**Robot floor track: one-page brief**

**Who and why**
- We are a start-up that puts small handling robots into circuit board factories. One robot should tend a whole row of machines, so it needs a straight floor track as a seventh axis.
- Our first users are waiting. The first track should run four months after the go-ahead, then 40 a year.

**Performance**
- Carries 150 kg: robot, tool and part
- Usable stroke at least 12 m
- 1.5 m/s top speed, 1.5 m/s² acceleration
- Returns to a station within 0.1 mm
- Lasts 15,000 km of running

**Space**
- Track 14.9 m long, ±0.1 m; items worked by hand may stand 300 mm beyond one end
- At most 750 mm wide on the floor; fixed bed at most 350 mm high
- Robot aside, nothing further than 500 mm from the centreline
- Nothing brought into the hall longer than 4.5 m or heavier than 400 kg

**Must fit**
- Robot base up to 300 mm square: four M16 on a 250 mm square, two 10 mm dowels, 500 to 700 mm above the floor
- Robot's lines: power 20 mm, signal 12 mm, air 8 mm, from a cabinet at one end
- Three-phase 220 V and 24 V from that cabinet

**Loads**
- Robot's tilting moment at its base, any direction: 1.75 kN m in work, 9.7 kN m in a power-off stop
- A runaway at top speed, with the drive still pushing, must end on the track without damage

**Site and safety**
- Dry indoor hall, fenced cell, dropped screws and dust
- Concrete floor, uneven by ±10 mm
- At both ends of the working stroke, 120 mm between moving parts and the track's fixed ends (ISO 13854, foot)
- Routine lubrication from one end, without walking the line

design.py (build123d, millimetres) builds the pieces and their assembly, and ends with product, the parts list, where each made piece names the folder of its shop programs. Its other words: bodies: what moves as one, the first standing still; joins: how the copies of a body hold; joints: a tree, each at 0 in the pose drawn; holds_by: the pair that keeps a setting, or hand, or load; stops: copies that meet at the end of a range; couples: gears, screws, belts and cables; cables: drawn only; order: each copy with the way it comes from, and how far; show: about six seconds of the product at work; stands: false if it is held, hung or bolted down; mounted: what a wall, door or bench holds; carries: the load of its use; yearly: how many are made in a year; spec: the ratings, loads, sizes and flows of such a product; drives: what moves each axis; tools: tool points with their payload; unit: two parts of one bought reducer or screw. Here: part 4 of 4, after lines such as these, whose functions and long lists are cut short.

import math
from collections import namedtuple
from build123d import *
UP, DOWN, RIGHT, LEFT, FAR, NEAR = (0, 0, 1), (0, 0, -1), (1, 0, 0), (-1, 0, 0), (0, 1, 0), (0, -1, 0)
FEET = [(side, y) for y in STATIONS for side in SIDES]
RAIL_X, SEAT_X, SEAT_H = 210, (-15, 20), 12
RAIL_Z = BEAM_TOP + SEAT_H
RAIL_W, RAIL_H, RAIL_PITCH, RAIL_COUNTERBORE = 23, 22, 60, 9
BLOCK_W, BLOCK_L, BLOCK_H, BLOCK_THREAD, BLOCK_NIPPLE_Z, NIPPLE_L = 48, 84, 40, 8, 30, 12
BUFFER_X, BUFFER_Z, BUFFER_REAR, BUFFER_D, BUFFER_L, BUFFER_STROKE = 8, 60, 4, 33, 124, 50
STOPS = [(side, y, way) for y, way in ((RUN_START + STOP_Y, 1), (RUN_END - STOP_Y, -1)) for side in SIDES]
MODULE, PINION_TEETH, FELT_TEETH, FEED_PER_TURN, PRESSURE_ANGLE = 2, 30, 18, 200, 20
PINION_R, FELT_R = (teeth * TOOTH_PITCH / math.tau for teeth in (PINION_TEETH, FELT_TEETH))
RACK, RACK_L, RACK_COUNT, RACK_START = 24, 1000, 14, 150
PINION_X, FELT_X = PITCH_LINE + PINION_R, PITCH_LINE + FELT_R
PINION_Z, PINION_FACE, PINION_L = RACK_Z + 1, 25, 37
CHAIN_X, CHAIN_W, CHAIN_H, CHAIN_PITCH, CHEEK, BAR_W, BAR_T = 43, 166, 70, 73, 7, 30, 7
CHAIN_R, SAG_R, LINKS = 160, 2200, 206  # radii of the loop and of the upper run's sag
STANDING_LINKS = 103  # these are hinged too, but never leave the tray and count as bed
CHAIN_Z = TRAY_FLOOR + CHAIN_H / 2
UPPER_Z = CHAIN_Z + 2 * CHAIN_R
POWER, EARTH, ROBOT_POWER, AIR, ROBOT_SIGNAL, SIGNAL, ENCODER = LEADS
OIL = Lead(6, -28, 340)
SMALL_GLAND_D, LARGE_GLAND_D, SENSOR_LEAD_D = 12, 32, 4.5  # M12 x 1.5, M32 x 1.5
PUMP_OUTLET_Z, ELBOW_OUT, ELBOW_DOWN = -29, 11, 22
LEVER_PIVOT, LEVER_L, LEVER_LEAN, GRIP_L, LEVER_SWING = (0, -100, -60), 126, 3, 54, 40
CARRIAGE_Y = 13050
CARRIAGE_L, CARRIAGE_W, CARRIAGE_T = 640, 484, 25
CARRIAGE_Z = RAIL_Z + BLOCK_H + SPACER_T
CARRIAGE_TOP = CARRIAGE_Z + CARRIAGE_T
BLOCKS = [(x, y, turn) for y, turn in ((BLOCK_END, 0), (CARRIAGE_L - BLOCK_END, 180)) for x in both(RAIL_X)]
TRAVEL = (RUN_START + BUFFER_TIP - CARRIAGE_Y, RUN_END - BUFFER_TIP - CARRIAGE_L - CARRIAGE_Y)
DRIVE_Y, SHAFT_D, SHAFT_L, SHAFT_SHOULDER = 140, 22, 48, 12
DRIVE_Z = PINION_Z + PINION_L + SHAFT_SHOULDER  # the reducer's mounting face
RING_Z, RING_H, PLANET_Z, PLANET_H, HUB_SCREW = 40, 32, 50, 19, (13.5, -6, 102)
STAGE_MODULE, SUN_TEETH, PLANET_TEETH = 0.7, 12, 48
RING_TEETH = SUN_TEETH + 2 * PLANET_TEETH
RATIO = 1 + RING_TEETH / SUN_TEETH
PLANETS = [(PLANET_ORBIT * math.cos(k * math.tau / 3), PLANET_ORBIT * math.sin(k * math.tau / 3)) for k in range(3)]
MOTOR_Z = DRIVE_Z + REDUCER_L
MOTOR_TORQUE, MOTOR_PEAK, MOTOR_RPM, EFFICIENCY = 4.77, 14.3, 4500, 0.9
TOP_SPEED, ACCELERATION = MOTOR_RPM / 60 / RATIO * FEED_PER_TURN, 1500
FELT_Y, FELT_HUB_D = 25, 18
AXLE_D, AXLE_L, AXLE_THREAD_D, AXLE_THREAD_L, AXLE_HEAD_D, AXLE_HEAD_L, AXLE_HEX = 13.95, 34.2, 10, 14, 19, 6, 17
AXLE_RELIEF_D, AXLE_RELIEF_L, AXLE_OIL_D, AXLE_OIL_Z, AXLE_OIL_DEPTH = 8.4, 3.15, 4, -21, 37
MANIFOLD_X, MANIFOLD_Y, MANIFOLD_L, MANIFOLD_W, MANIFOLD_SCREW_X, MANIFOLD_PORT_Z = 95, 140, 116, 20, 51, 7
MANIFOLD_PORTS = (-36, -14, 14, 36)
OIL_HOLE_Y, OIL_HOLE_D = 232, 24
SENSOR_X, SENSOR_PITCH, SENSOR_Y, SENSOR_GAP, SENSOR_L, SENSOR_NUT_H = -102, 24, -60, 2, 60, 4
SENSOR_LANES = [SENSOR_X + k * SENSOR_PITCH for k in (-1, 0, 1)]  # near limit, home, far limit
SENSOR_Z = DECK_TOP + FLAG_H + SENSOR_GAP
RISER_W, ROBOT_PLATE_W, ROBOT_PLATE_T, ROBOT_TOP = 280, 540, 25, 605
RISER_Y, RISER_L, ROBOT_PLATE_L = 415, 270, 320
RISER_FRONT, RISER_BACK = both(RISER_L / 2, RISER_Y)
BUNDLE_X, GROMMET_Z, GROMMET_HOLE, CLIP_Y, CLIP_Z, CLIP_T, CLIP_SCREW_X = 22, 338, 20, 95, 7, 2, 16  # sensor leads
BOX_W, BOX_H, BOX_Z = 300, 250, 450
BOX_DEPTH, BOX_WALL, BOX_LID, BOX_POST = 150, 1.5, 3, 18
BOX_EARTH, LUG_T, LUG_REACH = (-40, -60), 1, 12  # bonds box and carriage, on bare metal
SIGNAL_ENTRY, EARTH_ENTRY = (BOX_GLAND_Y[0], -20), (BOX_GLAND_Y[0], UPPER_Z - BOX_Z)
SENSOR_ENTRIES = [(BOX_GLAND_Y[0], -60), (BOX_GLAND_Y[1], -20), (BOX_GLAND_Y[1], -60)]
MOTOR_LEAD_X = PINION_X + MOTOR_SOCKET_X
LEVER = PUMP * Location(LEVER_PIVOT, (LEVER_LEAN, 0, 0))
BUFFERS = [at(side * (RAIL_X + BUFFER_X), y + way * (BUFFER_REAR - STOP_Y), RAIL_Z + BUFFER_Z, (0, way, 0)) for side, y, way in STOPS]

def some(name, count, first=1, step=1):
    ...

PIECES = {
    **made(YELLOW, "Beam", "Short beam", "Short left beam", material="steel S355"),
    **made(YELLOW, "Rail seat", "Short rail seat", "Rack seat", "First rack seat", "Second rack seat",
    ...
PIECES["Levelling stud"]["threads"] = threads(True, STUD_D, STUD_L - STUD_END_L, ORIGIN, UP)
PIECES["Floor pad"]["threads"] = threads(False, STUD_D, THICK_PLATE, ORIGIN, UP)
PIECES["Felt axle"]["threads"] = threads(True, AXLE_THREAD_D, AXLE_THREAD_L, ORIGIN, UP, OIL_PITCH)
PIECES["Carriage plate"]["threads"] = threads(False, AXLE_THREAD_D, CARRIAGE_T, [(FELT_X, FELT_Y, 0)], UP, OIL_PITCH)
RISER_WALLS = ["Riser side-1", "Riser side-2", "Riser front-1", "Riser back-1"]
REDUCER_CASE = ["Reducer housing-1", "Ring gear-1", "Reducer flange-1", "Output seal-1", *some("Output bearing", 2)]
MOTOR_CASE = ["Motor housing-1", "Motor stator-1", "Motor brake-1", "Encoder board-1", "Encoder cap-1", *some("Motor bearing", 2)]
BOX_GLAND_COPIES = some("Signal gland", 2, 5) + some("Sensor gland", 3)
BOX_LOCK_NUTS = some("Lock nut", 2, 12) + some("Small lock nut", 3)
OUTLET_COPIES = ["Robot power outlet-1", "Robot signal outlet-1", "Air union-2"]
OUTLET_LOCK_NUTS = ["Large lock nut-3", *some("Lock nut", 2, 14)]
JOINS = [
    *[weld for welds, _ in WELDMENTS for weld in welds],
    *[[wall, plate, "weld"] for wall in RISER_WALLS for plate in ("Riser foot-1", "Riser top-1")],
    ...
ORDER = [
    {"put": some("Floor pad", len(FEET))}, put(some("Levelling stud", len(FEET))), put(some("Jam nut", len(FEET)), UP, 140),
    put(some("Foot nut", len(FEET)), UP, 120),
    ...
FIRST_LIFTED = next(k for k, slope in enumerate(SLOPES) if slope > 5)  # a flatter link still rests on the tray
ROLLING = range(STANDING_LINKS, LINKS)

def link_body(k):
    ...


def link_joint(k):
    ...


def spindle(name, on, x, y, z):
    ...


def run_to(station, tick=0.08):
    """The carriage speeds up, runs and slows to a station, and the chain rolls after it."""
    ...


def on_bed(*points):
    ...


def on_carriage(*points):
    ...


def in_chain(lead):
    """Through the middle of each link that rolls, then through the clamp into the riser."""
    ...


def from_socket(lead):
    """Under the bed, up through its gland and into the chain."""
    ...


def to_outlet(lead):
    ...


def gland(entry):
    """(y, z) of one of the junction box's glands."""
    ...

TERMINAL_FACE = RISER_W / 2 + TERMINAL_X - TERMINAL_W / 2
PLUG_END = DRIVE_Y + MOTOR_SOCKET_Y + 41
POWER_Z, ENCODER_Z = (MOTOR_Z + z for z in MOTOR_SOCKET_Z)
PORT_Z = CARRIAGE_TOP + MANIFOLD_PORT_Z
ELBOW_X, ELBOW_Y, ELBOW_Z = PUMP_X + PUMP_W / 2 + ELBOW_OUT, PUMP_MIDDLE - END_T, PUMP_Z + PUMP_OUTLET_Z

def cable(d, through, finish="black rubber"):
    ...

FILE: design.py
def sensor_lead(k, dx, dz):
    """From the box through grommet and clip, where it lies dx and dz off the bundle's middle, to sensor k."""
    (y, z), lane, x, run, over = gland(SENSOR_ENTRIES[k]), SENSOR_LANES[k], BUNDLE_X + 10 * (k - 2), -12 - 9 * k, CARRIAGE_TOP + 22
    return cable(SENSOR_LEAD_D, on_carriage(
        (TERMINAL_FACE, y, z, LEFT), (x + 25, y, z, LEFT), (x, y - 25, z, NEAR),
        *[(BUNDLE_X + dx, v, w + dz, NEAR) for v, w in ((RISER_FRONT + 20, GROMMET_Z), (RISER_FRONT - 20, GROMMET_Z),
                                                        (CLIP_Y + 8, CARRIAGE_TOP + CLIP_Z), (CLIP_Y - 8, CARRIAGE_TOP + CLIP_Z), (FELT_Y, over))],
        (-20, run, over, LEFT), (lane + 40, run, over, LEFT), (lane, SENSOR_Y, CARRIAGE_Z + 5, DOWN), (lane, SENSOR_Y, SENSOR_Z + SENSOR_L - 5, DOWN)))


def block_oil_line(port, block):
    x, block_y, turn = BLOCKS[block]
    side, way, r = math.copysign(1, x), 1 if turn else -1, 15
    y, port_x, z = OIL_HOLE_Y + 3 * way, MANIFOLD_X + MANIFOLD_PORTS[port], RAIL_Z + BLOCK_NIPPLE_Z
    low = CARRIAGE_TOP + 2.5  # on the plate, under the cover splices
    return cable(4, on_carriage(
        (port_x, MANIFOLD_Y + MANIFOLD_W / 2, PORT_Z, FAR), (port_x, y - r, low, FAR), (port_x + side * r, y, low, (side, 0, 0)),
        (x - side * r, y, low, (side, 0, 0)), (x, y, low - r, DOWN), (x, y, z + r, DOWN), (x, y + way * r, z, (0, way, 0)),
        (x, block_y - way * (BLOCK_L / 2 + 1), z, (0, way, 0))), NYLON)


NYLON = "#c9c5a6 plastic"

# Supply rails, all from the robot's cabinet through the keyed sockets under the left beam
#   3 x 220 V from the servo amplifier, 8.2 A rated, 25 A peak: motor, on POWER (4 x 1.5 mm2 with earth, screened)
#   24 V, 0.8 A from the amplifier's brake output: motor brake, on POWER's extra pair (2 x 0.75 mm2)
#   5 V, 0.15 A from the amplifier's feedback input: absolute encoder, on ENCODER (2 x 1 mm2 and 2 data pairs, screened);
#     4.87 V arrive, through 15 m in the track and 10 m to the cabinet
#   POWER and ENCODER run unbroken, with their screens, from socket to motor plug, on opposite sides of the chain.
#   24 V, 0.05 A from the controller: home sensor and two normally closed overtravel sensors, on SIGNAL (9 x 0.25 mm2, 4 for a gripper)
#   3 x 220 V from the robot's six amplifiers, to 8 A rated and 20 A peak, and 24 V, 3 A for its brakes: ROBOT_POWER (25 x 1.5 mm2, screened)
#   24 V, 1 A and data from the robot's controller: its encoders, on ROBOT_SIGNAL (4 x 0.75 mm2 and 6 data pairs, screened)
#   Air at 6 bar for its gripper: AIR (8 mm tube). These three end in the riser's front, where the robot's own short leads plug in.
#   An overtravel sensor brakes the drive at peak torque. The cell's stop button opens both safe-torque-off channels of all amplifiers
#     and drops the brakes. There is no fan.
#   The cabinet holds the protection: a 16 A breaker and the amplifier's I2t limit for the motor, a fuse on each 24 V rail.
#   EARTH (10 mm2) joins the bed's stud to the strip's earth terminal and the carriage's screw. The track runs in a fenced cell.
CABLES = [
    cable(POWER.d, from_socket(POWER) + in_chain(POWER) + on_carriage(
        (92, 490, 482, (-3, -10, -7)), (26, 420, 458, (-10, -7, 0)), (-38, 355, 478, (-3, -10, 5)), (MOTOR_LEAD_X, RISER_FRONT + 15, POWER_Z, NEAR),
        (MOTOR_LEAD_X, PLUG_END, POWER_Z, NEAR))),
    cable(ENCODER.d, from_socket(ENCODER) + in_chain(ENCODER) + on_carriage(
        (MOTOR_LEAD_X, RISER_Y, ENCODER_Z, NEAR), (MOTOR_LEAD_X, PLUG_END, ENCODER_Z, NEAR))),
    cable(SIGNAL.d, from_socket(SIGNAL) + in_chain(SIGNAL) + on_carriage(
        (2, 495, 470, (0, -1, -1)), (50, *gland(SIGNAL_ENTRY), RIGHT), (TERMINAL_FACE, *gland(SIGNAL_ENTRY), RIGHT))),
    *[cable(lead.d, from_socket(lead) + in_chain(lead) + to_outlet(lead)) for lead in (ROBOT_POWER, ROBOT_SIGNAL)],
    cable(AIR.d, from_socket(AIR) + in_chain(AIR) + to_outlet(AIR), "black plastic"),
    *[sensor_lead(k, *offset) for k, offset in enumerate(((-2.4, -1.4), (0, 2.7), (2.4, -1.4)))],
    cable(EARTH.d, from_socket(EARTH) + in_chain(EARTH) + on_carriage(
        (CHAIN_X + EARTH.x, gland(EARTH_ENTRY)[0] + 28, UPPER_Z, NEAR), (CHAIN_X + EARTH.x + 28, *gland(EARTH_ENTRY), RIGHT),
        (TERMINAL_FACE, *gland(EARTH_ENTRY), RIGHT))),
    cable(EARTH.d, on_carriage((TERMINAL_FACE, RISER_Y, BOX_Z - 84, LEFT),
                               (RISER_W / 2 + BOX_WALL + 3, RISER_Y + BOX_EARTH[0], BOX_Z + BOX_EARTH[1] + LUG_REACH, LEFT)), "green plastic"),
    # Oil: from the pump through the chain to the distributor, then to the four blocks and the felt pinion
    cable(OIL.d, on_bed(
        (ELBOW_X, ELBOW_Y, ELBOW_Z - 5, DOWN), (ELBOW_X, ELBOW_Y, ELBOW_Z - 35, DOWN), (-35, -65, 92, (4, -2, -1)), (33, -105, 108, (5, -3, 2)),
        (90, -128, 145, (4, 0, 3)), (115, -85, 178, (0, 5, 1)), (101, -27, 182, (-1, 3, 0)), (61, 67, 182, (-2, 5, 0)), (26, 200, 183, (-1, 7, 0)),
        (CHAIN_X + OIL.x, OIL.y, CHAIN_Z, FAR)) + in_chain(OIL) + on_carriage(
        (14, 524, 480, DOWN), (0, 528, 365, DOWN), (14, 500, GROMMET_Z, (1, -3, 0)), (MANIFOLD_X, RISER_FRONT + 20, GROMMET_Z, NEAR),
        (MANIFOLD_X, MANIFOLD_Y + 25, GROMMET_Z, NEAR), (MANIFOLD_X, MANIFOLD_Y, GROMMET_Z - 25, DOWN),
        (MANIFOLD_X, MANIFOLD_Y, CARRIAGE_TOP + MANIFOLD_W, DOWN)), NYLON),
    *[block_oil_line(port, block) for port, block in enumerate((0, 2, 3, 1))],
    cable(4, on_carriage(
        (MANIFOLD_X + MANIFOLD_PORTS[0], MANIFOLD_Y - MANIFOLD_W / 2, PORT_Z, NEAR), (MANIFOLD_X + MANIFOLD_PORTS[0], FELT_Y + 30, PORT_Z, NEAR),
        (30, FELT_Y, CARRIAGE_TOP + ELBOW_OUT, LEFT), (FELT_X + 5, FELT_Y, CARRIAGE_TOP + ELBOW_OUT, LEFT)), NYLON),
]

PAYLOAD = 150
THRUST_PER_TORQUE = RATIO * EFFICIENCY / (PINION_R / 1000)

product = {
    "name": "Robot floor track (seventh axis), 14.9 m",
    "yearly": 40,
    "pieces": PIECES,
    "bodies": {
        "bed": ["Beam-1"],
        "carriage": [
            "Carriage plate-1", *some("Guide block", 4), *some("Spacer", 4), *some("Spacer dowel", 4), *some("Block screw", 16),
            "Reducer cradle-1", *some("Cradle washer", 4), *some("Cradle screw", 4), "Push bar-1", *some("Bar screw", 2), *some("Push screw", 2),
            *some("Push nut", 2), *REDUCER_CASE, *some("Reducer screw", 4), *MOTOR_CASE, *some("Motor screw", 4), "Power plug-1", "Encoder plug-1",
            "Felt axle-1", "Felt elbow-1", "Oil distributor-1", *some("Distributor screw", 2),
            "Sensor bracket-1", *some("Bracket screw", 2), *some("Sensor", 3), *some("Sensor nut", 6),
            "Pinion guard-1", "Guard end-1", *some("Guard end screw", 2), "Cable clip-1", "Clip screw-1", *some("Grommet", 2),
            "Riser foot-1", *RISER_WALLS, "Riser top-1", *some("Riser screw", 8), *some("Riser dowel", 4),
            "Robot plate-1", *some("Plate screw", 8), "Eye bolt-1", "Cable hood-1", *some("Hood screw", 2),
            "Towing bracket-1", *some("Towing screw", 3), *some("Cable clamp", 2), "Moving chain end-1", *some("Chain screw", 6, 5),
            "Junction box-1", *some("Box screw", 4), "Terminal strip-1", *some("Strip screw", 2), "Box lid-1", *some("Lid screw", 4),
            *BOX_GLAND_COPIES, *BOX_LOCK_NUTS, *some("Box washer", 4), *OUTLET_COPIES, *OUTLET_LOCK_NUTS,
            "Earth lug-2", "Earth washer-2", "Earth lock washer-2", "Earth screw-1"],
        "pinion": ["Planet carrier-1", "Key-1", "Pinion-1", "End washer-1", "Lock washer-1", "Pinion screw-1"],
        "rotor": ["Motor rotor-1", "Sun gear-1", "Hub screw-1"],
        **{f"planet {n}": [f"Planet-{n}"] for n in (1, 2, 3)},
        "felt pinion": ["Felt pinion-1"],
        "pump lever": ["Pump lever-1", "Pump grip-1"],
        **{f"buffer {n}": [f"Buffer rod-{n}"] for n in (1, 2, 3, 4)},
        **{link_body(k): [f"Chain link-{k + 1}"] for k in ROLLING},
    },
    "joins": JOINS,
    "joints": [
        {"name": "travel", "type": "slide", "on": "bed", "moves": "carriage", "at": [RAIL_X, CARRIAGE_Y + CARRIAGE_L / 2, RAIL_Z + RAIL_H],
         "axis": list(FAR), "range": list(TRAVEL)},  # from buffer to buffer; the limit sensors trip OVERTRAVEL before each
        spindle("pinion", "carriage", PINION_X, DRIVE_Y, DRIVE_Z),
        spindle("rotor", "carriage", PINION_X, DRIVE_Y, MOTOR_Z),
        *[spindle(f"planet {n}", "pinion", PINION_X + x, DRIVE_Y + y, DRIVE_Z + PLANET_Z + PLANET_H / 2) for n, (x, y) in enumerate(PLANETS, 1)],
        spindle("felt pinion", "carriage", FELT_X, FELT_Y, PINION_Z + PINION_FACE / 2),
        {"name": "pump lever", "type": "hinge", "on": "bed", "moves": "pump lever", "at": list(LEVER.position), "axis": list(RIGHT),
         "range": [0, LEVER_SWING], "holds_by": "hand"},  # the pump's own spring draws it back
        *[{"name": f"buffer {n}", "type": "slide", "on": "bed", "moves": f"buffer {n}", "at": list((place * Pos(0, 0, BUFFER_L)).position),
           "axis": [0, -way, 0], "range": [0, BUFFER_STROKE], "holds_by": "load"}  # its own spring pushes the rod out again
          for n, (place, (_, _, way)) in enumerate(zip(BUFFERS, STOPS), 1)],
        *[link_joint(k) for k in (*range(STANDING_LINKS, FIRST_LIFTED), *reversed(range(FIRST_LIFTED, LINKS)))],
    ],
    "stops": [{"joint": "travel", "at": TRAVEL[0], "between": ["Carriage plate-1", "Buffer rod-1"]},
              {"joint": "travel", "at": TRAVEL[1], "between": ["Carriage plate-1", "Buffer rod-3"]}],
    "couples": [  # both pinions run along all the racks; each names the one at which it stands
        {"follows": "pinion", "drive": "travel", "ratio": 360 / FEED_PER_TURN, "between": ["Pinion-1", f"Rack-{RACK_COUNT}"], "unit": True},
        {"follows": "felt pinion", "drive": "travel", "ratio": math.degrees(1 / FELT_R), "between": ["Felt pinion-1", f"Rack-{RACK_COUNT - 1}"]},
        {"follows": "rotor", "drive": "pinion", "ratio": RATIO, "between": ["Sun gear-1", "Planet carrier-1"], "unit": True},
        *[{"follows": f"planet {n}", "drive": "pinion", "ratio": -RING_TEETH / PLANET_TEETH, "between": [f"Planet-{n}", "Planet carrier-1"],
           "unit": True} for n in (1, 2, 3)],
    ],
    "drives": [{"joint": "travel", "by": ["Motor stator-1", "Motor rotor-1"], "rated": round(MOTOR_TORQUE * THRUST_PER_TORQUE),
                "peak": round(MOTOR_PEAK * THRUST_PER_TORQUE), "speed": TOP_SPEED, "brake": True}],
    "tools": [{"on": "Robot plate-1", "at": [0, CARRIAGE_Y + RISER_Y, ROBOT_TOP], "payload_kg": PAYLOAD}],
    "cables": CABLES,
    "order": ORDER,
    "show": [{"move": {"pump lever": LEVER_SWING}, "seconds": 0.3}, {"move": {"pump lever": 0}, "seconds": 0.3}, *run_to(-7000)],
    "carries": [{"on": ["Robot plate-1"], "newtons": round(PAYLOAD * 9.81)}],
    "stands": False,
    "mounted": some("Floor pad", len(FEET)),
    "spec": {
        "grams": 1400000,
        # The oil comes from the pump through the lines under "cables"; this is its last stretch, through the felt axle
        "flows": [{"of": "oil", "bar": 1, "in": [FELT_X + ELBOW_DOWN - 2, CARRIAGE_Y + FELT_Y, CARRIAGE_TOP + ELBOW_OUT],
                   "out": [FELT_X + AXLE_D / 2 - 1.5, CARRIAGE_Y + FELT_Y, CARRIAGE_Z + AXLE_OIL_Z], "bore": 1.5}]},
}
